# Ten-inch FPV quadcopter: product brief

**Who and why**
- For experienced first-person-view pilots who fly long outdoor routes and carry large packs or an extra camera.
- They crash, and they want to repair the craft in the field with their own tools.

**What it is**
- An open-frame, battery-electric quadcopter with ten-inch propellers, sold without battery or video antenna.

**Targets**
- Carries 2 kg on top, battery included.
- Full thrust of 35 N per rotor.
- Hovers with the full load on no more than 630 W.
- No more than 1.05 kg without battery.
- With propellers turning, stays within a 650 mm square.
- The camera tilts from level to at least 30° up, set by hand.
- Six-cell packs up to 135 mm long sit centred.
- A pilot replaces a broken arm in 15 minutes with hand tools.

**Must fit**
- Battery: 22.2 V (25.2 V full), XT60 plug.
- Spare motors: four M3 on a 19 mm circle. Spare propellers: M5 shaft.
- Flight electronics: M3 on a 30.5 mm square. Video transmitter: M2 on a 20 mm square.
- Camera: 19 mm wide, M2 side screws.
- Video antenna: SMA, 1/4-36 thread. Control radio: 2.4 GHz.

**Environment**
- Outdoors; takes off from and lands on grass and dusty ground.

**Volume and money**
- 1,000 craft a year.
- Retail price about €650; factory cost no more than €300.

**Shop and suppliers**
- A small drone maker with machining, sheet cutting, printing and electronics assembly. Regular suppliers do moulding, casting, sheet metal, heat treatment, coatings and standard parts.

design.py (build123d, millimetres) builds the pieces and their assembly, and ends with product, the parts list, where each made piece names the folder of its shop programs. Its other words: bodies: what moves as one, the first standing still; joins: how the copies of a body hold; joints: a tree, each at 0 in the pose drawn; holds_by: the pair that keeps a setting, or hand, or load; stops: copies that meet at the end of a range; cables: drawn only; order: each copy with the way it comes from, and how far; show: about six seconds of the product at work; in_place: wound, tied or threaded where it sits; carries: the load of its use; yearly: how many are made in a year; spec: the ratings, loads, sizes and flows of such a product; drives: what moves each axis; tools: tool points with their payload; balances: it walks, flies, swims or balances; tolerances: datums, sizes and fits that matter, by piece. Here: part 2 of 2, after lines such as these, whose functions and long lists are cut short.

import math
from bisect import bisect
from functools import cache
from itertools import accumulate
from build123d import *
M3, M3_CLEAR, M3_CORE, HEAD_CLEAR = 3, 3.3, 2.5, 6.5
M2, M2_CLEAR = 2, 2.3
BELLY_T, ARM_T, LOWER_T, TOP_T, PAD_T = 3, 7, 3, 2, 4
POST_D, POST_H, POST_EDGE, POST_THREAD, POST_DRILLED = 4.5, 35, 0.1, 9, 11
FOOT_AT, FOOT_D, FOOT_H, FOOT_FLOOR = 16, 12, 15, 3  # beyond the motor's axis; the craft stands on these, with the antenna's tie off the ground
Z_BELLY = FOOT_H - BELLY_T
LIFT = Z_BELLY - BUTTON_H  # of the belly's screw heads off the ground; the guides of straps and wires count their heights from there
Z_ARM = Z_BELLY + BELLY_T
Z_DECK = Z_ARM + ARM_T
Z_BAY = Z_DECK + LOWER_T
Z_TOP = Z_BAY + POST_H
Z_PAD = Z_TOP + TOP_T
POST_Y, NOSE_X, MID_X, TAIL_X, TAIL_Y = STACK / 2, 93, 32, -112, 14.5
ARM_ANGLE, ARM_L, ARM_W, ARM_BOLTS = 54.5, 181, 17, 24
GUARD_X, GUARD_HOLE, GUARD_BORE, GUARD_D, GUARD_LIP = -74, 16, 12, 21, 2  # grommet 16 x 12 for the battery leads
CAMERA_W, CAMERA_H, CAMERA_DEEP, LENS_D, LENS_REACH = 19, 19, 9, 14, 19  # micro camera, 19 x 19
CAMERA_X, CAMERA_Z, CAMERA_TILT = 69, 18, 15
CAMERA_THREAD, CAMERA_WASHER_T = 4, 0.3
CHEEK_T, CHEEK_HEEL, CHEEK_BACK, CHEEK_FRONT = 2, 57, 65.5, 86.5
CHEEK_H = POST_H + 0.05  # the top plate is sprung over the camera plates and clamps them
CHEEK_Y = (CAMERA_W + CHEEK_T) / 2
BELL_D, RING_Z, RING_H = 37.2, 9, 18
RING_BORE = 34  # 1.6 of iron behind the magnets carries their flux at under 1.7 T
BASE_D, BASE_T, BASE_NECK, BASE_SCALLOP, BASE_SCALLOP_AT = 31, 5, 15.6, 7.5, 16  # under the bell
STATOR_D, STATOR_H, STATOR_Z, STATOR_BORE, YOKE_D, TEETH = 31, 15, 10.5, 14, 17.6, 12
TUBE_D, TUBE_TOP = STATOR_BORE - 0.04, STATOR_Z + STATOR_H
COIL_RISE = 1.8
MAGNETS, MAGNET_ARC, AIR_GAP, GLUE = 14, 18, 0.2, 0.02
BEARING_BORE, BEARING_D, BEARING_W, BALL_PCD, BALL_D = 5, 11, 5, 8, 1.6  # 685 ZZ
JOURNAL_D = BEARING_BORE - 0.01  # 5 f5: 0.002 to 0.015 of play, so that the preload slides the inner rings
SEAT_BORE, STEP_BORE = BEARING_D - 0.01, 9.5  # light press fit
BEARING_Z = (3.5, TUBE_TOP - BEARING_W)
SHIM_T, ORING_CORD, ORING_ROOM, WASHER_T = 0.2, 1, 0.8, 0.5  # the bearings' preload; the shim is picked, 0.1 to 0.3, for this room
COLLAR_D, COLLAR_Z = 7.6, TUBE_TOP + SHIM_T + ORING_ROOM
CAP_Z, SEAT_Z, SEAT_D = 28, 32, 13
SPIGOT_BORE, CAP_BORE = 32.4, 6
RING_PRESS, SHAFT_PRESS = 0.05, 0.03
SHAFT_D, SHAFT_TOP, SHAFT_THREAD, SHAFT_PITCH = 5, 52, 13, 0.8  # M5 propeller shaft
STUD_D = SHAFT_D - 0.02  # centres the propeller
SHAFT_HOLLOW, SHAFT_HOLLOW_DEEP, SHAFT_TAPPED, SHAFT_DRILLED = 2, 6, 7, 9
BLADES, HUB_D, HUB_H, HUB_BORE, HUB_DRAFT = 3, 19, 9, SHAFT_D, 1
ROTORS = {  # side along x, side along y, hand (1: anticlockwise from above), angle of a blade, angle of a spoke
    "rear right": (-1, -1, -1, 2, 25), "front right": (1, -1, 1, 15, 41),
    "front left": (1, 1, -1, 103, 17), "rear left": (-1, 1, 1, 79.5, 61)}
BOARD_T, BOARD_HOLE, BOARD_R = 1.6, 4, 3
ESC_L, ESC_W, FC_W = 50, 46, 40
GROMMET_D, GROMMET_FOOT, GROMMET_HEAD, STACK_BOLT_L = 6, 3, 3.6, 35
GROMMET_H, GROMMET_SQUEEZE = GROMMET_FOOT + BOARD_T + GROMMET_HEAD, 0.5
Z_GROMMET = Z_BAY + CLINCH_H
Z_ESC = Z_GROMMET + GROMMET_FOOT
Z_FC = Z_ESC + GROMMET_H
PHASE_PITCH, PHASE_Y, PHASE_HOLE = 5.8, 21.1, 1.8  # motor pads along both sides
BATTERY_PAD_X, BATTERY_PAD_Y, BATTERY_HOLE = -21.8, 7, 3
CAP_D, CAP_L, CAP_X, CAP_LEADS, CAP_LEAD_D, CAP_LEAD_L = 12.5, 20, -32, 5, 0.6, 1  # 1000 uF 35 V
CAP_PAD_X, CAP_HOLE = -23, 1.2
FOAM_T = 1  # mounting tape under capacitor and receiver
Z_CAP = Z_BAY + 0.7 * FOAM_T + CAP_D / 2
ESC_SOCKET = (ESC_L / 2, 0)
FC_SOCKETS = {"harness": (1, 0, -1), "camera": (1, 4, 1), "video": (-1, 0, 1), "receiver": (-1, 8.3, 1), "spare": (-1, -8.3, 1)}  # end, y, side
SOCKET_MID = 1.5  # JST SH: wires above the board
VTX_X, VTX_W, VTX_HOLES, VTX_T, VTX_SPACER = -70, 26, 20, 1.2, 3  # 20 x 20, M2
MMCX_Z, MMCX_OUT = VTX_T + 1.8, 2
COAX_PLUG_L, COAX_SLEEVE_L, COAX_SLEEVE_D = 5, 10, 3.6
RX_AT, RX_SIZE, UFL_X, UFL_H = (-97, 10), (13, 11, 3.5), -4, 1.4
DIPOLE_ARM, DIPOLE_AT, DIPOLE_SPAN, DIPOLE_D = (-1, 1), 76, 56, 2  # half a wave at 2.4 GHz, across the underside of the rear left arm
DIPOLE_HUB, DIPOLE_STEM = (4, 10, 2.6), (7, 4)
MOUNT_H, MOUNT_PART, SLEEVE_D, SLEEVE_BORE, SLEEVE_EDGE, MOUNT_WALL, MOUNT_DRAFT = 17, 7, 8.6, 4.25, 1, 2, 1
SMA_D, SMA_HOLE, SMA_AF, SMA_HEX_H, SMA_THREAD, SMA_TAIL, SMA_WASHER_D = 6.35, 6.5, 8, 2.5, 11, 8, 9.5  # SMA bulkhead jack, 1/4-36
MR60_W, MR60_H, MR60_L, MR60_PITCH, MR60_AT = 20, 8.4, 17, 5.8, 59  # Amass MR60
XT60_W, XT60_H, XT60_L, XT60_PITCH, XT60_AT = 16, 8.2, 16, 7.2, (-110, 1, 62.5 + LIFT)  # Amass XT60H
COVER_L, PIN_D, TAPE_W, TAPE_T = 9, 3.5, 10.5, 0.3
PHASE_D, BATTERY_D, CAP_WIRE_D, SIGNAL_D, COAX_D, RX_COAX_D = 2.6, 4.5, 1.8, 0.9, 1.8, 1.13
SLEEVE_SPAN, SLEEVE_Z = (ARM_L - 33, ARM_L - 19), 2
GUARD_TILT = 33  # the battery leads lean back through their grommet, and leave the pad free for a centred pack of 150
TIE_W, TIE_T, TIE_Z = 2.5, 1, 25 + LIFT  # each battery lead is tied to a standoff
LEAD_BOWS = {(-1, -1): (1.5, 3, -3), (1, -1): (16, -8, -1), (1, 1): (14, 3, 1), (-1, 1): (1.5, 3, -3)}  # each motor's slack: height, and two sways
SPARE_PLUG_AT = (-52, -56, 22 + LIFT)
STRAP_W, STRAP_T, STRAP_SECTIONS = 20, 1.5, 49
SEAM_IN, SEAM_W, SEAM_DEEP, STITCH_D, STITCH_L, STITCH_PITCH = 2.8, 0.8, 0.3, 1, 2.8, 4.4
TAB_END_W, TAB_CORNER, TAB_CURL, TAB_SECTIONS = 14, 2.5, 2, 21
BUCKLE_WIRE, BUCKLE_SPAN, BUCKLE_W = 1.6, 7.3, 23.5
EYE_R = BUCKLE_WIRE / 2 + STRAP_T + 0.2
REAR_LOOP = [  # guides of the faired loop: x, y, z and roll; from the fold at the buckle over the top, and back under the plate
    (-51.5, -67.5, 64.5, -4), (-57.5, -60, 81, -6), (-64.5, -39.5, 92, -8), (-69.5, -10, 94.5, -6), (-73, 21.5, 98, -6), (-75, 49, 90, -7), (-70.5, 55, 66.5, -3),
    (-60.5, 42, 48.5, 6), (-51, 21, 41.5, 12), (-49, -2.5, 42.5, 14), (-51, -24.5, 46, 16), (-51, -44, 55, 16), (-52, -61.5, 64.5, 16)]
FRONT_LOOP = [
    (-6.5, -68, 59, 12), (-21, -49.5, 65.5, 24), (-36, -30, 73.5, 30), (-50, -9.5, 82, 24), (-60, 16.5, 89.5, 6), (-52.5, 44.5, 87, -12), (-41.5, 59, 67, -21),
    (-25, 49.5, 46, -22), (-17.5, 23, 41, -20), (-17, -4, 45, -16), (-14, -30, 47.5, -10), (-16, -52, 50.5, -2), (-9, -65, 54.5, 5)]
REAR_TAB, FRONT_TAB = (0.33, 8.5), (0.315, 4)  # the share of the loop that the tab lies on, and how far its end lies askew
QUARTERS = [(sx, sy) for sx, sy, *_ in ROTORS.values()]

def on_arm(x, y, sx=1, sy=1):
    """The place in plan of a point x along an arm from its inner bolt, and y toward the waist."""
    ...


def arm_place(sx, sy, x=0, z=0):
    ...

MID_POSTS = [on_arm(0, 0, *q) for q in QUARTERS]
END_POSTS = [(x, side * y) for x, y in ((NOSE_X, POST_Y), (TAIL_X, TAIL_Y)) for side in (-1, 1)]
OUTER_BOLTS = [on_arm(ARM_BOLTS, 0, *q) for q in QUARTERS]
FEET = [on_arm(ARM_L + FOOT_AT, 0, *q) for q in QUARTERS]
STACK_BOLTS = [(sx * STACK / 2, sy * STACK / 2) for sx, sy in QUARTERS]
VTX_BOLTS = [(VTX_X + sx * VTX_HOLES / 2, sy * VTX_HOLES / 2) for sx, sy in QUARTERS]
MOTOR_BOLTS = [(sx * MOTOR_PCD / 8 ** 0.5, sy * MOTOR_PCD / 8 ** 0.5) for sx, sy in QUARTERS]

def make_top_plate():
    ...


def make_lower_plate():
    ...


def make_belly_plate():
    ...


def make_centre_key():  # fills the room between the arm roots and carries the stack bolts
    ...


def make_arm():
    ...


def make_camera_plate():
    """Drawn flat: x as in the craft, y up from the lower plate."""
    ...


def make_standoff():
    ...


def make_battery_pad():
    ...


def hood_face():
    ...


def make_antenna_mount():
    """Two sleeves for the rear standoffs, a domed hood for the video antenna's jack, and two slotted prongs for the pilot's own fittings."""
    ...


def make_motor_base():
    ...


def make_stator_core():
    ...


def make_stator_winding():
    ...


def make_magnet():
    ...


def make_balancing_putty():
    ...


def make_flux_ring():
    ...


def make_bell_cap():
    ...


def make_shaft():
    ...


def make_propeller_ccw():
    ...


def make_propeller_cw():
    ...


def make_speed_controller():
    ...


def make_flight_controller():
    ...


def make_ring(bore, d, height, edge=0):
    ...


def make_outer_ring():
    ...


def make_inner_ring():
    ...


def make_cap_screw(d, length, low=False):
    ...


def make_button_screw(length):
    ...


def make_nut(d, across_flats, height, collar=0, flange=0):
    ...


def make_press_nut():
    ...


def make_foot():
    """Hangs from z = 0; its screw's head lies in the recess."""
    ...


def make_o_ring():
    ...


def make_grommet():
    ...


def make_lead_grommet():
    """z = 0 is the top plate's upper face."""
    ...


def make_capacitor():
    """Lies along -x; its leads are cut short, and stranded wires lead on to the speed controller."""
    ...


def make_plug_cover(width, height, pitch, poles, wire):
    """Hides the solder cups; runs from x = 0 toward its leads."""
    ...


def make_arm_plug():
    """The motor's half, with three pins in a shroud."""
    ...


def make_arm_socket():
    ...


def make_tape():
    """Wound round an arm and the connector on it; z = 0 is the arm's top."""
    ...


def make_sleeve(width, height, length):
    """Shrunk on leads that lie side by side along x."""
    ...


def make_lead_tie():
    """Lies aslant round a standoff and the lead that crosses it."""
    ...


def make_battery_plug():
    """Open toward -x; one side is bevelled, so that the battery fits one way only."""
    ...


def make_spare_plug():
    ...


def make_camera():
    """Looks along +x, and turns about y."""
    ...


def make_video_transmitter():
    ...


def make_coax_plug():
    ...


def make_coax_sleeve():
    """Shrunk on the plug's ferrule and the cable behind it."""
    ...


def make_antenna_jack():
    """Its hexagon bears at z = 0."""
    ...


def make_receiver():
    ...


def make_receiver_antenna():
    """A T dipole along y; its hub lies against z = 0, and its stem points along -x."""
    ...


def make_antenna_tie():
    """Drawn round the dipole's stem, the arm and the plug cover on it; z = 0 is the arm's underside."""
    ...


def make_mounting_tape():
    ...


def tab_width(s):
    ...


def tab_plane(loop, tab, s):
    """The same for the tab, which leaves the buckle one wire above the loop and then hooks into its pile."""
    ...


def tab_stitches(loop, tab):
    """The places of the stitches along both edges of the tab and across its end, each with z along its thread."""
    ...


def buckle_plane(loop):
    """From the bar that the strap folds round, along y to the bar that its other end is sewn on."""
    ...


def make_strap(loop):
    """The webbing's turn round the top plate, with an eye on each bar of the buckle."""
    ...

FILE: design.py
def make_strap_tab(loop, tab):
    """The strap's free end, drawn through the buckle and folded back: hook tape under a leather face, stitched all round."""
    with BuildPart() as tail:
        for k in range(TAB_SECTIONS):
            with BuildSketch(tab_plane(loop, tab, k / (TAB_SECTIONS - 1))):
                Rectangle(tab_width(k / (TAB_SECTIONS - 1)), STRAP_T)
        loft()
        fillet(tail.edges().filter_by(lambda edge: edge.length < 2 * STRAP_T).sort_by_distance(tab_plane(loop, tab, 1).origin)[:2], TAB_CORNER)
        with Locations(*tab_stitches(loop, tab)):
            Cylinder(STITCH_D / 2, STITCH_L, rotation=(0, 0, 90))
        with Locations(buckle_plane(loop)):
            Cylinder(EYE_R, BUCKLE_W, rotation=(0, 90, 0), mode=Mode.SUBTRACT)
    return tail.part


def make_rear_strap():
    return make_strap(REAR_LOOP)


def make_front_strap():
    return make_strap(FRONT_LOOP)


def make_rear_strap_tab():
    return make_strap_tab(REAR_LOOP, REAR_TAB)


def make_front_strap_tab():
    return make_strap_tab(FRONT_LOOP, FRONT_TAB)


def make_buckle():
    """A welded ring of steel wire; its bars lie at y = 0 and at BUCKLE_SPAN."""
    with BuildSketch() as ring:
        RectangleRounded(BUCKLE_W, BUCKLE_SPAN, 0.7 * BUCKLE_WIRE, align=(Align.CENTER, Align.MIN))
    with BuildPart() as buckle:
        with BuildSketch(Plane.YZ):
            Circle(BUCKLE_WIRE / 2)
        sweep(path=ring.sketch.wire())
    return buckle.part


# ================================================================ assembly
FLIP = Rot(180, 0, 0)
motors = [arm_place(sx, sy, ARM_L, Z_DECK) for sx, sy in QUARTERS]
hubs = [Pos(*on_arm(ARM_L, 0, sx, sy), Z_DECK) for sx, sy in QUARTERS]
bells = [hub * Rot(0, 0, rotor[4]) for hub, rotor in zip(hubs, ROTORS.values())]
seats = {hand: [hub * Pos(0, 0, SEAT_Z) * Rot(0, 0, rotor[3]) for hub, rotor in zip(hubs, ROTORS.values()) if rotor[2] == hand] for hand in (1, -1)}
plugs = [arm_place(sx, sy, MR60_AT, Z_DECK + MR60_H / 2) for sx, sy in QUARTERS]
camera_place = Pos(CAMERA_X, 0, Z_BAY + CAMERA_Z) * Rot(0, -CAMERA_TILT, 0)
camera_pivots = [camera_place * Pos(0, side * (CHEEK_Y + CHEEK_T / 2), 0) * Rot(-90 * side, 0, 0) for side in (-1, 1)]
jack_place = Pos(TAIL_X, 0, Z_BAY) * hood_face().offset(-MOUNT_WALL).location
dipole_place = arm_place(*DIPOLE_ARM, DIPOLE_AT, Z_ARM)
Z_VTX = Z_BAY + VTX_SPACER
MMCX_X = VTX_X - VTX_W / 2 - MMCX_OUT

if __name__ == "__main__":
    arm, standoff, camera_plate = make_arm(), make_standoff(), make_camera_plate()
    base, core, winding, magnet = make_motor_base(), make_stator_core(), make_stator_winding(), make_magnet()
    flux_ring, bell_cap, shaft, o_ring = make_flux_ring(), make_bell_cap(), make_shaft(), make_o_ring()
    outer_ring, inner_ring = make_outer_ring(), make_inner_ring()
    shim, washer, spacer = make_ring(5.06, 7, SHIM_T), make_ring(3.06, 6, WASHER_T), make_ring(2.2, 4, VTX_SPACER)
    propeller_ccw, propeller_cw, propeller_nut = make_propeller_ccw(), make_propeller_cw(), make_nut(SHAFT_D, 8, 4.7, 1.5, 11.8)
    button = {length: make_button_screw(length) for length in (6, 8, 12, 16, 20)}
    stack_bolt, wave_washer = make_cap_screw(M3, STACK_BOLT_L), make_ring(2.2, 5, WASHER_T)
    top_screw, motor_screw, camera_screw, vtx_screw = make_cap_screw(M3, 8), make_cap_screw(M3, 12), make_cap_screw(M2, 6), make_cap_screw(M2, 10)
    press_nut, stack_nut, vtx_nut, grommet = make_press_nut(), make_nut(M3, 5.5, 2.4, 1.6), make_nut(M2, 4, 1.6), make_grommet()
    arm_plug, arm_socket, arm_cover = make_arm_plug(), make_arm_socket(), make_plug_cover(MR60_W, MR60_H, MR60_PITCH, 3, PHASE_D)
    tape, sleeve, buckle = make_tape(), make_sleeve(3 * PHASE_D + 0.8, 2 * SLEEVE_Z - 1, SLEEVE_SPAN[1] - SLEEVE_SPAN[0]), make_buckle()
    camera_washer, foot = make_ring(2.2, 5, CAMERA_WASHER_T), make_foot()
    lead_tie, mounting_tape, low_screw, putty = make_lead_tie(), make_mounting_tape(), make_cap_screw(M3, 8, low=True), make_balancing_putty()
    assembly = Compound(children=[
        Pos(0, 0, Z_BELLY) * make_belly_plate(),  # Belly plate-1
        Pos(0, 0, Z_ARM) * make_centre_key(),  # Centre key-1
        *[arm_place(sx, sy, 0, Z_ARM) * arm for sx, sy in QUARTERS],  # Arm
        Pos(0, 0, Z_DECK) * make_lower_plate(),  # Lower plate-1
        *[Pos(x, y, z) * press_nut for places, z in ((OUTER_BOLTS + STACK_BOLTS, Z_BAY), (FEET, Z_DECK)) for x, y in places],  # Press nut
        *[Pos(x, y, Z_BELLY) * FLIP * button[16] for x, y in OUTER_BOLTS],  # Outer arm bolt
        *[Pos(x, y, Z_BELLY) * FLIP * button[20] for x, y in MID_POSTS],  # Inner arm bolt
        *[Pos(x, y, Z_ARM) * FLIP * stack_bolt for x, y in STACK_BOLTS],  # Stack bolt
        *[Pos(x, y, Z_BAY) * standoff for x, y in MID_POSTS + END_POSTS],  # Standoff
        *[Pos(x, y, Z_DECK) * FLIP * button[8] for x, y in END_POSTS],  # Standoff screw
        Pos(0, 0, Z_TOP) * make_top_plate(),  # Top plate-1
        *[Pos(x, y, Z_PAD) * top_screw for x, y in END_POSTS],  # Top screw
        *[Pos(x, y, Z_PAD) * low_screw for x, y in MID_POSTS],  # Low top screw
        Pos(0, 0, Z_PAD) * make_battery_pad(),  # Battery pad-1
        *[Pos(0, side * CHEEK_Y + CHEEK_T / 2, Z_BAY) * Rot(90, 0, 0) * camera_plate for side in (-1, 1)],  # Camera plate
        camera_place * make_camera(),  # Camera-1
        *[place * camera_washer for place in camera_pivots],  # Camera washer
        *[place * Pos(0, 0, CAMERA_WASHER_T) * wave_washer for place in camera_pivots],  # Camera wave washer
        *[place * Pos(0, 0, CAMERA_WASHER_T + WASHER_T) * camera_screw for place in camera_pivots],  # Camera screw
        *[place * base for place in motors],  # Motor base
        *[place * Pos(x, y, -ARM_T) * FLIP * motor_screw for place in motors for x, y in MOTOR_BOLTS],  # Motor screw with thread lock
        *[Pos(x, y, Z_ARM) * foot for x, y in FEET],  # Foot
        *[Pos(x, y, Z_ARM - FOOT_FLOOR) * FLIP * button[12] for x, y in FEET],  # Foot screw with thread lock
        *[place * Pos(0, 0, STATOR_Z) * core for place in motors],  # Stator core
        *[place * Pos(0, 0, STATOR_Z) * winding for place in motors],  # Stator winding
        *[place * Pos(0, 0, z) * outer_ring for place in motors for z in BEARING_Z],  # Bearing outer ring
        *[place * Pos(0, 0, z) * inner_ring for place in bells for z in BEARING_Z],  # Bearing inner ring
        *[place * shaft for place in bells],  # Motor shaft
        *[place * bell_cap for place in bells],  # Bell cap
        *[place * Pos(0, 0, RING_Z) * flux_ring for place in bells],  # Flux ring
        *[place * Pos(0, 0, STATOR_Z) * Rot(0, 0, k * 360 / MAGNETS) * magnet for place in bells for k in range(0, MAGNETS, 2)],  # North rotor magnet
        *[place * Pos(0, 0, STATOR_Z) * Rot(0, 0, k * 360 / MAGNETS) * magnet for place in bells for k in range(1, MAGNETS, 2)],  # South rotor magnet
        *[place * putty for place in bells],  # Balancing putty
        *[place * Pos(0, 0, TUBE_TOP) * shim for place in bells],  # Bearing shim
        *[place * Pos(0, 0, COLLAR_Z - ORING_ROOM / 2) * o_ring for place in bells],  # Preload O-ring
        *[place * Pos(0, 0, BEARING_Z[0] - WASHER_T) * washer for place in bells],  # Bell washer
        *[place * Pos(0, 0, BEARING_Z[0] - WASHER_T) * FLIP * button[6] for place in bells],  # Bell screw with thread lock
        *[place * propeller_cw for place in seats[-1]],  # Propeller CW
        *[place * propeller_ccw for place in seats[1]],  # Propeller CCW
        *[place * Pos(0, 0, SEAT_Z + HUB_H) * propeller_nut for place in bells],  # Propeller lock nut
        *[arm_place(sx, sy, SLEEVE_SPAN[0], Z_DECK + SLEEVE_Z) * sleeve for sx, sy in QUARTERS],  # Lead sleeve
        *[place * arm_plug for place in plugs],  # Arm plug
        *[place * arm_socket for place in plugs],  # Arm socket
        *[place * Rot(0, 0, turn) * Pos(MR60_L / 2, 0, 0) * arm_cover for place in plugs for turn in (0, 180)],  # Arm plug cover
        *[arm_place(sx, sy, MR60_AT, Z_DECK) * tape for sx, sy in QUARTERS],  # Arm tape
        Pos(0, 0, Z_ESC) * make_speed_controller(),  # Speed controller-1
        Pos(0, 0, Z_FC) * make_flight_controller(),  # Flight controller-1
        *[Pos(x, y, z - GROMMET_FOOT) * grommet for z in (Z_ESC, Z_FC) for x, y in STACK_BOLTS],  # Grommet
        *[Pos(x, y, Z_GROMMET + 2 * GROMMET_H - GROMMET_SQUEEZE) * stack_nut for x, y in STACK_BOLTS],  # Stack lock nut
        Pos(CAP_X, 0, Z_CAP) * make_capacitor(),  # Capacitor-1
        Pos(GUARD_X, 0, Z_PAD) * make_lead_grommet(),  # Supply lead grommet-1
        *[Pos(-MID_X, side * (POST_Y - BATTERY_D / 2), TIE_Z) * Rot(0, -45, 90 - 90 * side) * lead_tie for side in (-1, 1)],  # Lead tie
        Pos(XT60_AT) * make_battery_plug(),  # Battery plug-1
        Pos(XT60_AT) * make_plug_cover(XT60_W, XT60_H, XT60_PITCH, 2, BATTERY_D),  # Battery plug cover-1
        Pos(VTX_X, 0, Z_VTX) * make_video_transmitter(),  # Video transmitter-1
        *[Pos(x, y, Z_BAY) * spacer for x, y in VTX_BOLTS],  # Transmitter spacer
        *[Pos(x, y, Z_DECK) * FLIP * vtx_screw for x, y in VTX_BOLTS],  # Transmitter screw with thread lock
        *[Pos(x, y, Z_VTX + VTX_T) * vtx_nut for x, y in VTX_BOLTS],  # Transmitter nut
        Pos(MMCX_X, 0, Z_VTX + MMCX_Z) * make_coax_plug(),  # Coax plug-1
        Pos(MMCX_X, 0, Z_VTX + MMCX_Z) * make_coax_sleeve(),  # Coax sleeve-1
        Pos(TAIL_X, 0, Z_BAY) * make_antenna_mount(),  # Antenna mount-1
        jack_place * make_antenna_jack(),  # Antenna jack-1
        jack_place * Pos(0, 0, MOUNT_WALL) * make_ring(SMA_D + 0.1, SMA_WASHER_D, WASHER_T),  # Antenna jack washer-1
        jack_place * Pos(0, 0, MOUNT_WALL + WASHER_T) * make_nut(SMA_D, SMA_AF, 2),  # Antenna jack nut-1
        *[Pos(x, y, Z_BAY) * mounting_tape for x, y in ((CAP_X - CAP_L / 2, 0), RX_AT)],  # Mounting tape
        Pos(*RX_AT, Z_BAY + FOAM_T) * make_receiver(),  # Receiver-1
        dipole_place * make_receiver_antenna(),  # Receiver antenna-1
        dipole_place * Pos(-DIPOLE_HUB[0] / 2 - TIE_W / 2 - 0.5, 0, 0) * make_antenna_tie(),  # Antenna tie-1
        Pos(SPARE_PLUG_AT) * make_spare_plug(),  # Spare plug-1
        make_rear_strap(),  # Rear strap-1
        make_front_strap(),  # Front strap-1
        make_rear_strap_tab(),  # Rear strap tab-1
        make_front_strap_tab(),  # Front strap tab-1
        *[buckle_plane(loop).location * buckle for loop in (REAR_LOOP, FRONT_LOOP)],  # Strap buckle
    ])


# ================================================================ product
def copies(name, *numbers):
    return [f"{name}-{n}" for n in numbers]


def of_rotor(name, k, each=1):
    return copies(name, *range(each * (k - 1) + 1, each * k + 1))


def cable(d, finish, points, held, end_on="frame"):
    """held: the direction at those points where a pad, plug, sleeve or tie sets it."""
    points = [Vector(p) for p in points]
    chords = [(b - a).normalized() for a, b in zip(points, points[1:])]
    ways = [chords[0], *[a + b for a, b in zip(chords, chords[1:])], chords[-1]]
    for k, way in held.items():
        ways[k] = Vector(way)
    bodies = ["frame"] * (len(points) - 1) + [end_on]
    return {"d": d, "finish": finish, "through": [[b, [round(v, 2) for v in p], [round(v, 3) for v in w.normalized()]] for b, p, w in zip(bodies, points, ways)]}


def phase_leads(sx, sy, k):
    """Phase k (-1, 0, 1) of one motor: winding to plug, and socket to the speed controller's pad."""
    at = lambda x, y, z: Vector(*on_arm(x, y, sx, sy), Z_DECK + z)
    along, close, pole, mid = at(0, 0, 0) - at(1, 0, 0), k * (PHASE_D + 0.1), k * MR60_PITCH, MR60_H / 2
    bow, first, second = LEAD_BOWS[sx, sy]
    outer = [at(ARM_L - 9.8, close, STATOR_Z - COIL_RISE - 1.5), at(SLEEVE_SPAN[1], close, SLEEVE_Z), at(SLEEVE_SPAN[0], close, SLEEVE_Z), at(127, close + second, bow * 0.35 + 1.1),
             at(104, close * 1.2 + first, bow), at(MR60_AT + MR60_L / 2 + COVER_L, pole, mid), at(MR60_AT + MR60_L / 2, pole, mid)]
    pad, lying = (1.5 - k) * PHASE_PITCH, Z_ESC + BOARD_T + PHASE_D / 2
    inner = [at(MR60_AT - MR60_L / 2, pole, mid), at(MR60_AT - MR60_L / 2 - COVER_L, pole, mid), at(ARM_BOLTS + 1, 3 + close * 1.5, 7.6),
             (sx * (pad + 15), sy * (29 + close * 1.2), lying - 0.5), (sx * pad, sy * PHASE_Y, lying)]
    return [cable(PHASE_D, "black rubber", outer, {0: along - Vector(0, 0, 1.6), **dict.fromkeys((1, 2, 5, 6), along)}),
            cable(PHASE_D, "black rubber", inner, {0: along, 1: along, -1: (-sx, -sy * (1.3 + 0.3 * k), 0)})]


def battery_lead(side, finish):
    x, y, z = XT60_AT
    y += side * XT60_PITCH / 2
    through, lean = Vector(GUARD_X, side * BATTERY_D / 2, Z_TOP + TOP_T / 2), Vector(0, 0, 1).rotate(Axis.Y, -GUARD_TILT)
    points = [(BATTERY_PAD_X, side * BATTERY_PAD_Y, Z_ESC + BOARD_T + BATTERY_D / 2), (-MID_X, side * (POST_Y - (POST_D + BATTERY_D) / 2), TIE_Z), (-52, side * 7, 31 + LIFT),
              through - lean * 4, through + lean * 4, (-93, y, z), (x + COVER_L, y, z), (x, y, z)]
    return cable(BATTERY_D, finish, points, {0: (-1, side * 0.7, 0.2), 1: (-1, side * 0.05, 0.2), 3: lean, 4: lean, 5: (-1, 0, 0)})


def capacitor_wire(side, finish):
    """Bowed, so that the speed controller floats on its grommets."""
    y, lying = side * CAP_LEADS / 2, Z_ESC + BOARD_T + CAP_WIRE_D / 2
    return cable(CAP_WIRE_D, finish, [(CAP_X, y, Z_CAP), ((CAP_X + CAP_PAD_X) / 2, y, lying + 1.2), (CAP_PAD_X, y, lying)], {0: (1, 0, 0.55), -1: (1, 0, -0.55)})


def dipole_coax():
    """Along the deck's left edge, down past the arm's root, and out along its underside."""
    under = lambda x, y=0, z=0: Vector(*on_arm(x, y, *DIPOLE_ARM), Z_ARM - DIPOLE_HUB[2] / 2 + z)
    outward = under(1) - under(0)
    points = [(RX_AT[0] + UFL_X, RX_AT[1], Z_BAY + FOAM_T + RX_SIZE[2] + UFL_H - RX_COAX_D / 2), (-95, 18, 19 + LIFT), (-78, 19.5, 15.5 + LIFT), (-66, 28, 8 + LIFT), under(40, -9), under(54), under(DIPOLE_AT - DIPOLE_STEM[0])]
    return cable(RX_COAX_D, "black plastic", points, {0: (0, 1, 0), 1: (1, 0.2, -0.2), -2: outward, -1: outward})


def fc_socket(name):
    end, y, side = FC_SOCKETS[name]
    return Vector(end * (FC_W / 2 - 1), y, Z_FC + BOARD_T / 2 + side * (BOARD_T / 2 + SOCKET_MID))


def harness(colours, points, first, last, end_on="frame", turn=0):
    """Signal wires side by side, at the 1 mm pitch of their JST SH plugs; turn: how far the row swings round in plan on its way."""
    points = [points[0], *[Vector(p) + Vector(0, 0, LIFT) for p in points[1:-1]], points[-1]]
    row = lambda k: Vector(0, 1, 0).rotate(Axis.Z, turn * min(1, k / (len(points) - 2)))
    return [cable(SIGNAL_D, f"{colour} plastic", [Vector(p) + row(k) * (n - (len(colours) - 1) / 2) for k, p in enumerate(points)], {0: first, -1: last}, end_on)
            for n, colour in enumerate(colours)]


CARBON = {"material": "phenolic laminate", "finish": "#1b1c1e carbon plastic"}
BLACK_STEEL = {"finish": "blackened steel"}
SHRUNK = {"material": "rubber", "finish": "black rubber", "grams": 0.2}
MR60 = {"bought": "Amass MR60 three-pole connector pair with covers, 30 A, 60 A peak", "material": "PA6"}
XT60 = {"bought": "Amass XT60H battery plug with cover, 60 A", "material": "PA6"}
STATOR = {"bought": "wound stator 3115, 12 teeth, 900 KV, 25.2 V, 58 A"}
MAGNET = {"material": "NdFeB", "finish": "#2b2c2e paint", "grams": 0.74}
TIE = {"bought": "cable tie 2.5 x 100, trimmed", "material": "PA6", "finish": "black plastic", "grams": 0.15}
STRAP = {"bought": "battery strap 20 x 400, hook and loop, with stitched tab and steel buckle"}
PIGTAIL = {"bought": "antenna pigtail RG178, SMA bulkhead jack to MMCX plug", "material": "brass", "finish": "gold"}
thread = lambda male, d, pitch, start, end: {"male": male, "d": d, "pitch": pitch, "from": list(start), "to": list(end)}
lens_meets = lambda room: math.degrees(math.asin(room / math.hypot(LENS_REACH, LENS_D / 2)) - math.atan2(LENS_D / 2, LENS_REACH))
TILT_RANGE = [round(-lens_meets(CAMERA_Z) - CAMERA_TILT, 1), round(lens_meets(POST_H - CAMERA_Z) - CAMERA_TILT, 1)]
ALL = range(1, 5)
propellers = {k: f"Propeller {'CCW' if rotor[2] > 0 else 'CW'}-{(k + 1) // 2}" for k, rotor in zip(ALL, ROTORS.values())}
magnets = {k: [copy for pole in ("North", "South") for copy in of_rotor(f"{pole} rotor magnet", k, MAGNETS // 2)] for k in ALL}
rotor_names = {k: f"{name} rotor" for k, name in zip(ALL, ROTORS)}
DOWNWARD, UPWARD = {"from": [0, 0, 1], "travel": 70}, {"from": [0, 0, -1], "travel": 45}


def motor_steps(k):
    one = lambda name: of_rotor(name, k)
    bearing = lambda n: [f"Bearing outer ring-{n}", f"Bearing inner ring-{n}"]
    bell = [{"put": one("Bell cap")}, {"put": one("Motor shaft"), **UPWARD}, {"put": one("Flux ring"), **UPWARD}, {"put": magnets[k], **UPWARD},
            {"put": one("Balancing putty"), "in_place": "poured"},  # on the balancing machine, to G6.3: 0.18 g mm at 13,500 rpm
            {"put": one("Preload O-ring"), **UPWARD}, {"put": one("Bearing shim"), **UPWARD}]
    return [{"put": one("Motor base")}, {"put": bearing(2 * k - 1), **UPWARD}, {"put": bearing(2 * k), **DOWNWARD}, {"put": one("Stator core") + one("Stator winding"), **DOWNWARD},
            {"group": f"bell {k}", "steps": bell}, {"put": [f"@bell {k}"], **DOWNWARD}, {"put": one("Bell washer"), **UPWARD}, {"put": one("Bell screw with thread lock"), **UPWARD}]


def board_steps(board, grommets):
    return [{"group": board.lower(), "steps": [{"put": [f"{board}-1"]}, {"put": copies("Grommet", *grommets), "from": [0, 0, 1], "travel": 10}]}, {"put": [f"@{board.lower()}"], **DOWNWARD}]


def spin(turns):
    return {rotor_names[k]: 360 * turns * rotor[2] for k, rotor in zip(ALL, ROTORS.values())}


product = {
    "name": "Ten-inch FPV quadcopter drone",
    "yearly": 1000,
    "pieces": {
        "Belly plate": {"folder": "belly_plate", **CARBON},
        "Centre key": {"folder": "centre_key", **CARBON},
        "Arm": {"folder": "arm", **CARBON},
        "Lower plate": {"folder": "lower_plate", **CARBON},
        "Top plate": {"folder": "top_plate", **CARBON},
        "Camera plate": {"folder": "camera_plate", **CARBON},
        "Standoff": {"folder": "standoff", "material": "aluminium 7075-T6", "finish": "#b3261a anodised aluminium",
                     "threads": [thread(False, M3, 0.5, (0, 0, 0), (0, 0, POST_THREAD)), thread(False, M3, 0.5, (0, 0, POST_H), (0, 0, POST_H - POST_THREAD))]},
        "Battery pad": {"folder": "battery_pad", "material": "foam", "finish": "#1d1d1f foam"},  # firm closed-cell sponge, 0.1 MPa at a quarter of its thickness
        "Antenna mount": {"folder": "antenna_mount", "material": "TPU", "finish": "#15181b plastic"},
        "Motor base": {"folder": "motor_base", "material": "aluminium 7075-T6", "finish": "#1d1e20 anodised aluminium"},
        "Bell cap": {"folder": "bell_cap", "material": "aluminium 7075-T6", "finish": "#1d1e20 anodised aluminium"},
        "Flux ring": {"folder": "flux_ring", "material": "mild steel S235", "finish": "#1c1c1d paint"},
        "Motor shaft": {"folder": "motor_shaft", "material": "stainless steel 420", "finish": "stainless steel",
                        "threads": [thread(True, SHAFT_D, SHAFT_PITCH, (0, 0, SHAFT_TOP), (0, 0, SHAFT_TOP - SHAFT_THREAD)), thread(False, M3, 0.5, (0, 0, BEARING_Z[0]), (0, 0, BEARING_Z[0] + SHAFT_TAPPED))]},
        # Each propeller is balanced on its reamed bore, to 0.3 g mm, by scraping the heavy blade.
        "Propeller CW": {"folder": "propeller_cw", "material": "PA6-GF30", "finish": "#17191b plastic"},
        "Propeller CCW": {"folder": "propeller_ccw", "material": "PA6-GF30", "finish": "#17191b plastic"},
        "Speed controller": {"folder": "speed_controller", "material": "FR4", "finish": "black plastic"},
        "Flight controller": {"folder": "flight_controller", "material": "FR4", "finish": "black plastic"},
        "Stator core": {**STATOR, "material": "silicon steel", "finish": "#26302a paint", "grams": 28},
        "Stator winding": {**STATOR, "material": "copper", "finish": "#3b1a14 paint", "grams": 22},
        "North rotor magnet": {"bought": "arc magnet NdFeB N52SH, 15 x 5.2 x 1.3, epoxy coated, north inside, marked", **MAGNET},
        "South rotor magnet": {"bought": "arc magnet NdFeB N52SH, 15 x 5.2 x 1.3, epoxy coated, south inside", **MAGNET},
        "Balancing putty": {"bought": "two-part epoxy balancing putty", "material": "epoxy", "finish": "#23408e plastic", "grams": 0.03},
        "Bearing outer ring": {"bought": "BEARING 685"},
        "Bearing inner ring": {"bought": "BEARING 685"},
        "Bearing shim": {"bought": "shim ring 5 x 7 x 0.2, stainless", "material": "stainless steel", "finish": "steel", "grams": 0.03},
        "Preload O-ring": {"bought": "ORING 5x1"},
        "Bell washer": {"bought": "shim ring 3 x 6 x 0.5, steel, DIN 988", "material": "steel", "finish": "steel", "grams": 0.08},
        "Bell screw with thread lock": {"bought": "ISO7380 M3x6"},
        "Motor screw with thread lock": {"bought": "ISO4762 M3x12", **BLACK_STEEL},
        "Propeller lock nut": {"bought": "flanged nylon-insert lock nut M5, DIN 6926", "material": "steel", **BLACK_STEEL, "grams": 1.8, "threads": [thread(False, SHAFT_D, SHAFT_PITCH, (0, 0, 0), (0, 0, 6.2))]},
        "Press nut": {"bought": "CLINCH M3"},  # the kind for laminates, whose knurled shank broaches its hole
        # The arm bolts, the stack bolts and all screws in the standoffs go in with medium thread lock.
        "Outer arm bolt": {"bought": "ISO7380 M3x16", **BLACK_STEEL},
        "Inner arm bolt": {"bought": "ISO7380 M3x20", **BLACK_STEEL},
        "Stack bolt": {"bought": "socket cap screw M3 x 35, threaded to the head", "material": "steel", **BLACK_STEEL, "grams": 2, "threads": [thread(True, M3, 0.5, (0, 0, -STACK_BOLT_L), (0, 0, 0))]},
        "Standoff screw": {"bought": "ISO7380 M3x8", **BLACK_STEEL},
        "Foot": {"bought": "screw-on rubber foot 12 x 15 for M3, steel washer moulded in", "material": "rubber", "finish": "black rubber", "grams": 2.1},
        "Foot screw with thread lock": {"bought": "ISO7380 M3x12", **BLACK_STEEL},
        "Top screw": {"bought": "ISO4762 M3x8", **BLACK_STEEL},
        "Low top screw": {"bought": "low-head socket cap screw M3 x 8, DIN 7984", "material": "steel", **BLACK_STEEL, "grams": 0.7, "threads": [thread(True, M3, 0.5, (0, 0, -8), (0, 0, 0))]},
        "Stack lock nut": {"bought": "ISO10511 M3", **BLACK_STEEL},
        "Camera screw": {"bought": "ISO4762 M2x6"},
        "Camera washer": {"bought": "ISO7089 M2"},
        "Camera wave washer": {"bought": "DIN137 M2"},
        "Transmitter screw with thread lock": {"bought": "ISO4762 M2x10", **BLACK_STEEL},
        "Transmitter nut": {"bought": "ISO4032 M2", **BLACK_STEEL},
        "Transmitter spacer": {"bought": "round spacer M2 x 3, bore 2.2, outside 4, nylon", "material": "PA6", "finish": "black plastic", "grams": 0.03},
        "Grommet": {"bought": "damping grommet M3 for a 4 mm hole, silicone", "material": "silicone", "finish": "#a89a1e rubber", "grams": 0.15},
        "Capacitor": {"bought": "electrolytic capacitor 1000 uF 35 V, low ESR, 12.5 x 20", "material": "aluminium", "finish": "black plastic", "grams": 3.8},
        "Camera": {"bought": "FPV camera, 1/3 inch, 2.1 mm lens, analogue, 5 V 0.6 W", "material": "ABS", "finish": "#2a1214 plastic", "grams": 7,
                   "threads": [thread(False, M2, 0.4, (0, side * CAMERA_W / 2, 0), (0, side * (CAMERA_W / 2 - CAMERA_THREAD), 0)) for side in (-1, 1)]},
        "Video transmitter": {"bought": "video transmitter 5.8 GHz, 7 to 28 V, 4 W, 20 x 20, MMCX", "material": "FR4", "finish": "black plastic", "grams": 8},
        "Receiver": {"bought": "radio receiver 2.4 GHz with U.FL socket, 5 V 0.5 W, sleeved", "material": "FR4", "finish": "black plastic", "grams": 1},

        "Receiver antenna": {"bought": "T dipole antenna 2.4 GHz, 120 mm coax with U.FL plug", "material": "TPU", "finish": "black plastic", "grams": 1},
        "Antenna tie": TIE,
        "Mounting tape": {"bought": "double-sided foam tape, 1 mm", "material": "foam", "finish": "black foam", "grams": 0.05},
        "Coax plug": {**PIGTAIL, "grams": 0.6},
        "Antenna jack": {**PIGTAIL, "grams": 3, "threads": [thread(True, SMA_D, 0.706, (0, 0, 0), (0, 0, SMA_THREAD))]},
        "Antenna jack washer": {"bought": "SMA panel washer 1/4, 9.5 x 0.5", "material": "brass", "finish": "gold", "grams": 0.15},
        "Antenna jack nut": {"bought": "SMA panel nut 1/4-36", "material": "brass", "finish": "gold", "grams": 0.4, "threads": [thread(False, SMA_D, 0.706, (0, 0, 0), (0, 0, 2))]},
        "Arm plug": {**MR60, "finish": "#e0a526 plastic", "grams": 3.2},
        "Arm socket": {**MR60, "finish": "#e0a526 plastic", "grams": 3.2},
        "Arm plug cover": {**MR60, "finish": "#4b4f52 plastic", "grams": 0.6},
        "Arm tape": {"bought": "cloth harness tape, adhesive", "material": "fabric", "finish": "#101012 fabric", "grams": 0.2},
        "Lead sleeve": {"bought": "heat-shrink sleeve 8 x 14", **SHRUNK},
        "Coax sleeve": {"bought": "heat-shrink sleeve 4 x 10", **SHRUNK, "grams": 0.05},
        "Supply lead grommet": {"bought": "rubber grommet for a 16 mm hole, 16 x 12, 2 mm panel", "material": "rubber", "finish": "black rubber", "grams": 1.44},
        "Lead tie": TIE,
        "Battery plug": {**XT60, "finish": "#e0a526 plastic", "grams": 3.6},
        "Battery plug cover": {**XT60, "finish": "#4b4f52 plastic", "grams": 0.6},
        "Spare plug": {"bought": "JST SH plug, 4 poles", "material": "PA6", "finish": "white plastic", "grams": 0.1},
        # Each strap is closed through its buckle into a loop round the top plate, captive between the standoffs, and slack until a battery is fitted.
        "Rear strap": {**STRAP, "material": "fabric", "finish": "#0f0f11 fabric", "grams": 5},
        "Front strap": {**STRAP, "material": "fabric", "finish": "#0f0f11 fabric", "grams": 5},
        "Rear strap tab": {**STRAP, "material": "leather", "finish": "#1c1f24 leather", "grams": 2},
        "Front strap tab": {**STRAP, "material": "leather", "finish": "#1c1f24 leather", "grams": 2},
        "Strap buckle": {**STRAP, "material": "steel", **BLACK_STEEL, "grams": 1},
    },
    "bodies": {
        "frame": ["Belly plate-1"],
        **{rotor_names[k]: [propellers[k], *magnets[k], *of_rotor("Bearing inner ring", k, 2),
                            *[f"{name}-{k}" for name in ("Motor shaft", "Bell cap", "Flux ring", "Balancing putty", "Bearing shim", "Preload O-ring", "Bell washer", "Bell screw with thread lock", "Propeller lock nut")]] for k in ALL},
        "camera": ["Camera-1", *copies("Camera screw", 1, 2), *copies("Camera washer", 1, 2), *copies("Camera wave washer", 1, 2)],
    },
    "joins": [
        *[[nut, "Lower plate-1", "press"] for nut in copies("Press nut", *range(1, 9))],
        *[[f"Press nut-{k + 8}", f"Arm-{k}", "press"] for k in ALL],
        *[[ring, f"Motor base-{k}", "press"] for k in ALL for ring in of_rotor("Bearing outer ring", k, 2)],  # with retaining compound, as the warm base lets go
        *[[f"Stator core-{k}", f"Motor base-{k}", "glue"] for k in ALL],
        *[[f"{name}-{k}", f"Bell cap-{k}", "press"] for k in ALL for name in ("Motor shaft", "Flux ring")],
        *[[f"Flux ring-{k}", f"Bell cap-{k}", "glue"] for k in ALL],  # retaining compound carries the torque: in the cold the cap shrinks out of the press fit
        *[[copy, f"Flux ring-{k}", "glue"] for k in ALL for copy in (*magnets[k], f"Balancing putty-{k}")],
        *[[f"Arm tape-{k}", f"{name}-{k}", "glue"] for k in ALL for name in ("Arm", "Arm plug")],
        *[["Antenna mount-1", post, "press"] for post in copies("Standoff", 7, 8)],
        ["Lead tie-1", "Standoff-1", "tie"], ["Lead tie-2", "Standoff-4", "tie"],
        ["Antenna tie-1", "Arm-4", "tie"], ["Antenna tie-1", "Receiver antenna-1", "tie"],
        ["Battery pad-1", "Top plate-1", "glue"],
        *[[name, f"Mounting tape-{n}", "glue"] for n, unit in ((1, "Capacitor-1"), (2, "Receiver-1")) for name in (unit, "Lower plate-1")],
    ],
    "joints": [
        *[{"name": rotor_names[k], "type": "hinge", "on": "frame", "moves": rotor_names[k], "at": list(hub.position), "axis": [0, 0, 1]} for k, hub in zip(ALL, hubs)],
        {"name": "camera tilt", "type": "hinge", "on": "frame", "moves": "camera", "at": list(camera_place.position), "axis": [0, -1, 0],
         "range": TILT_RANGE, "holds_by": ["Camera plate-1", "Camera-1"]},
    ],
    "stops": [{"joint": "camera tilt", "at": at, "between": ["Camera-1", plate]} for at, plate in zip(TILT_RANGE, ("Lower plate-1", "Top plate-1"))],
    "drives": [{"joint": rotor_names[k], "by": [f"Stator core-{k}", f"Flux ring-{k}"], "rated": 0.3, "peak": 0.6, "speed": 81000, "brake": False} for k in ALL],  # 28 A and 58 A at 900 KV
    "tools": [{"on": "Battery pad-1", "at": [0, 0, Z_PAD + PAD_T], "payload_kg": 2}],
    "carries": [{"on": ["Battery pad-1"], "newtons": 20}],
    "balances": True,
    # Battery rail, 22.2 V (25.2 full), 60 A lasting and 232 A at most in bursts of full throttle: XT60 plug, 12 AWG leads, speed controller with its shunts and surge diode; capacitor on two 20 AWG wires.
    # The battery and the video antenna are the pilot's. This rail has no fuse or switch: the pilot disarms by radio, and pulls the plug.
    # Each motor, 58 A at peak: one bridge of the speed controller, three 16 AWG leads, MR60 connector. No brake, no encoder: the bridge reads the idle phase. The bridges are cooled by the air of flight through the open bay.
    # Battery rail, 0.5 A behind a fuse of 1.5 A, four throttle signals and the current signal: eight-way harness between speed controller and flight controller.
    # 9 V, 0.5 A from the flight controller: video transmitter, five wires with video, its return and the serial line, on the only five-pole socket; coax from there to the antenna jack. The serial line keeps it in pit mode until the craft is armed.
    # 5 V, 0.3 A from the flight controller: camera (three wires), receiver (four wires; coax from there to its dipole), spare lead (four wires, with the receiver's pin-out). 3.3 V: processor, gyro with accelerometer, barometer, log memory and on-screen display on the board.
    "cables": [
        *[lead for sx, sy in QUARTERS for k in (-1, 0, 1) for lead in phase_leads(sx, sy, k)],
        battery_lead(-1, "#b5141c rubber"), battery_lead(1, "black rubber"), capacitor_wire(-1, "#b5141c rubber"), capacitor_wire(1, "black rubber"),
        *harness(("red", "black", "yellow", "white", "blue", "green", "grey", "black"),
                 [fc_socket("harness"), (26, 0, 27), (33, 0, 29), (38, 0, 24.3), (33, 0, 19.5), (ESC_SOCKET[0] - 1, ESC_SOCKET[1], Z_ESC + BOARD_T + SOCKET_MID)], (1, 0, 0), (-1, 0, 0)),
        *harness(("red", "black", "yellow"),  # bowed, for the whole tilt
                 [fc_socket("camera"), (29, 4, 33), (36, 3, 45), (46, 2, 47), (53, 0, 35), (camera_place * Pos(-CAMERA_DEEP / 2 - 2, 0, 5)).position], (1, 0, 0), (1, 0, 0.25), "camera"),
        *harness(("red", "black", "yellow", "black", "green"), [fc_socket("video"), (-32, 0, 31.5), (-48, 0, 30.8), (-56.5, 0, 28), (VTX_X + VTX_W / 2 - 2.2, 0, Z_VTX + VTX_T + 3)], (-1, 0, 0), (0, 0, -1)),
        *harness(("red", "black", "white", "yellow"), [fc_socket("receiver"), (-30, 8.5, 32), (-41, 12, 33.5), (-55, 14.5, 33), (-80, 11, 26), (RX_AT[0] + RX_SIZE[0] / 2, RX_AT[1], Z_BAY + FOAM_T + 2)], (-1, 0, 0), (-1, 0, -0.2)),
        *harness(("red", "black", "white", "yellow"), [fc_socket("spare"), (-31, -8.5, 32.5), (-41, -15, 32.5), (-49, -32, 26), Vector(SPARE_PLUG_AT) + Vector(0, 3.5, 0)], (-1, 0, 0), (0, -1, 0), turn=90),
        cable(COAX_D, "#b58a5c plastic", [(MMCX_X, 0, Z_VTX + MMCX_Z), (MMCX_X - COAX_PLUG_L - COAX_SLEEVE_L, 0, Z_VTX + MMCX_Z), (jack_place * Pos(0, 0, -SMA_TAIL)).position],
              {1: (-1, 0, 0), -1: hood_face().z_dir}),
        dipole_coax(),
    ],
    "order": [
        {"put": ["Belly plate-1"]},
        {"put": ["Centre key-1"], **DOWNWARD},
        *[step for k in ALL for step in ({"group": f"arm {k}", "steps": [{"put": [f"Arm-{k}"]}, {"put": [f"Press nut-{k + 8}"], **DOWNWARD}]}, {"put": [f"@arm {k}"], **DOWNWARD})],
        {"group": "deck", "steps": [{"put": ["Lower plate-1"]}, {"put": copies("Press nut", *range(1, 9)), **DOWNWARD}]},
        {"put": ["@deck"], **DOWNWARD},
        {"put": copies("Outer arm bolt", *ALL) + copies("Stack bolt", *ALL), **UPWARD},
        {"put": copies("Standoff", *range(1, 9)), **DOWNWARD},
        {"put": copies("Inner arm bolt", *ALL) + copies("Standoff screw", *ALL), **UPWARD},
        *[step for k in ALL for step in ({"group": f"motor {k}", "steps": motor_steps(k)}, {"put": [f"@motor {k}"], **DOWNWARD})],
        {"put": copies("Motor screw with thread lock", *range(1, 17)), **UPWARD},
        {"put": copies("Foot", *ALL), **UPWARD},
        {"put": copies("Foot screw with thread lock", *ALL), **UPWARD},
        {"put": copies("Lead sleeve", *ALL), **DOWNWARD},  # sleeves and plug covers are threaded on their leads before the plugs are soldered
        *board_steps("Speed controller", ALL),
        {"put": copies("Mounting tape", 1, 2), **DOWNWARD},
        {"put": ["Capacitor-1"], **DOWNWARD},
        {"put": copies("Lead tie", 1, 2), "in_place": "tied"},
        *[{"put": [f"Arm plug-{k}", f"Arm socket-{k}", *of_rotor("Arm plug cover", k, 2)], **DOWNWARD} for k in ALL],
        {"put": copies("Arm tape", *ALL), "in_place": "wound"},
        *board_steps("Flight controller", range(5, 9)),
        {"put": copies("Stack lock nut", *ALL), **DOWNWARD},
        {"put": copies("Transmitter spacer", *ALL), **DOWNWARD},
        {"put": ["Video transmitter-1"], **DOWNWARD},
        {"put": copies("Transmitter screw with thread lock", *ALL), **UPWARD},
        {"put": copies("Transmitter nut", *ALL), **DOWNWARD},
        {"put": ["Receiver-1"], **DOWNWARD},
        {"put": ["Receiver antenna-1"], **UPWARD},
        {"put": ["Antenna tie-1"], "in_place": "tied"},
        {"group": "tail", "steps": [{"put": ["Antenna mount-1"]}, *[{"put": [name], "from": list(hood_face().z_dir * way), "travel": 20} for name, way in (
            ("Antenna jack-1", -1), ("Antenna jack washer-1", 1), ("Antenna jack nut-1", 1))]]},
        {"put": ["@tail"], **DOWNWARD},
        {"group": "pigtail", "steps": [{"put": ["Coax plug-1"]}, {"put": ["Coax sleeve-1"], "from": [-1, 0, 0], "travel": 6}]},
        {"put": ["@pigtail"], "from": [-1, 0, 0], "travel": 6},
        {"group": "nose", "steps": [{"put": ["Camera-1"]}, *[{"put": [f"Camera {name}-{n}"], "from": [0, side, 0], "travel": 10}
                                                             for n, side in ((1, -1), (2, 1)) for name in ("plate", "washer", "wave washer", "screw")]]},
        {"put": ["@nose"], **DOWNWARD},
        {"put": ["Spare plug-1"], **DOWNWARD},
        {"group": "lid", "steps": [{"put": ["Top plate-1"]}, {"put": ["Supply lead grommet-1"], "from": [0, 0, 1], "travel": 10}]},
        {"put": ["@lid"], **DOWNWARD},
        {"put": copies("Top screw", *ALL) + copies("Low top screw", *ALL), **DOWNWARD},
        {"put": ["Battery pad-1"], **DOWNWARD},
        {"put": ["Battery plug-1", "Battery plug cover-1"], **DOWNWARD},  # soldered to its leads once they are through the grommet
        {"put": ["Rear strap-1", "Rear strap tab-1", "Strap buckle-1"], "in_place": "threaded"},
        {"put": ["Front strap-1", "Front strap tab-1", "Strap buckle-2"], "in_place": "threaded"},
        {"put": list(propellers.values()), **DOWNWARD},
        {"put": copies("Propeller lock nut", *ALL), **DOWNWARD},
    ],
    "show": [
        {"move": {"camera tilt": -20}, "seconds": 0.6},
        {"move": {"camera tilt": 20}, "seconds": 0.9},
        {"move": spin(1), "seconds": 1},
        {"move": spin(9), "seconds": 3, "steady": True},
        {"move": {**spin(10), "camera tilt": 0}, "seconds": 1},
    ],
    "tolerances": {
        "Motor base": {"general": "ISO 2768-mK", "datums": [[BASE_NECK / 2 - 1, 0, 0], [0, 0, BEARING_Z[0] + 1]],
                       "features": [*[{"at": [0, 0, z + BEARING_W / 2], "size": "JS6", "position": 0.02, "ra": 0.8} for z in BEARING_Z],
                                    {"at": [TUBE_D / 2, 0, STATOR_Z + STATOR_H / 2], "size": "h7", "position": 0.03},
                                    *[{"at": [STEP_BORE / 2 + 0.3, 0, z], "place": 0.03} for z in (BEARING_Z[0] + BEARING_W, BEARING_Z[1])]]},
        "Motor shaft": {"general": "ISO 2768-mK", "datums": [[COLLAR_D / 2 - 0.3, 0, CAP_Z], [JOURNAL_D / 2, 0, TUBE_TOP - 1]],
                        "features": [{"at": [JOURNAL_D / 2, 0, TUBE_TOP - 1], "size": "h5", "ra": 0.4},
                                     {"at": [STUD_D / 2, 0, SEAT_Z + 2], "size": "h7", "position": 0.02},
                                     {"at": [(CAP_BORE + SHAFT_PRESS) / 2, 0, CAP_Z + 1], "size": "js5", "position": 0.01, "ra": 0.4},
                                     {"at": [COLLAR_D / 2 - 0.5, 0, COLLAR_Z], "place": 0.03}, {"at": [M3 / 2 + 0.3, 0, BEARING_Z[0]], "place": 0.03}]},
        "Bell cap": {"general": "ISO 2768-mK", "datums": [[COLLAR_D / 2, 0, CAP_Z], [0, 0, CAP_Z + 2]],
                     "features": [{"at": [0, 0, CAP_Z + 2], "size": "H6", "ra": 0.8},
                                  {"at": [(RING_BORE + RING_PRESS) / 2, 0, RING_Z + RING_H - 0.5], "size": "js7", "position": 0.03}]},
        "Standoff": {"general": "ISO 2768-mK", "datums": [[POST_D / 2 - 0.4, 0, 0], [POST_D / 2, 0, POST_H / 2]], "features": [{"at": [POST_D / 2 - 0.4, 0, POST_H], "place": 0.02}]},
        "Camera plate": {"general": "ISO 2768-mK", "datums": [[CHEEK_HEEL + 3, 0, CHEEK_T / 2], [CAMERA_X, CAMERA_Z + 5, 0]], "features": [{"at": [CAMERA_X + 4, CHEEK_H, CHEEK_T / 2], "place": 0.03}]},
        "Flux ring": {"general": "ISO 2768-mK", "datums": [[BELL_D / 2 - 0.4, 0, RING_H], [0, 0, RING_H / 2]], "features": [{"at": [0, 0, RING_H / 2], "size": "H7"}]},
    },
    "spec": {
        "grams": 944,
        "volts": 22.2, "watts": 630,  # hovering with its full load; an upper estimate
        "loads": [{"on": "Motor base-1", "newtons": 35, "way": [0, 0, 1], "at": list(hubs[0].position)}],  # one rotor's full thrust
        "mates": [["Motor shaft-1", "M5"], ["Lower plate-1", "holes 30.5"], ["Arm-1", "PCD 19"]],
        "use": "outdoor",
    },
}
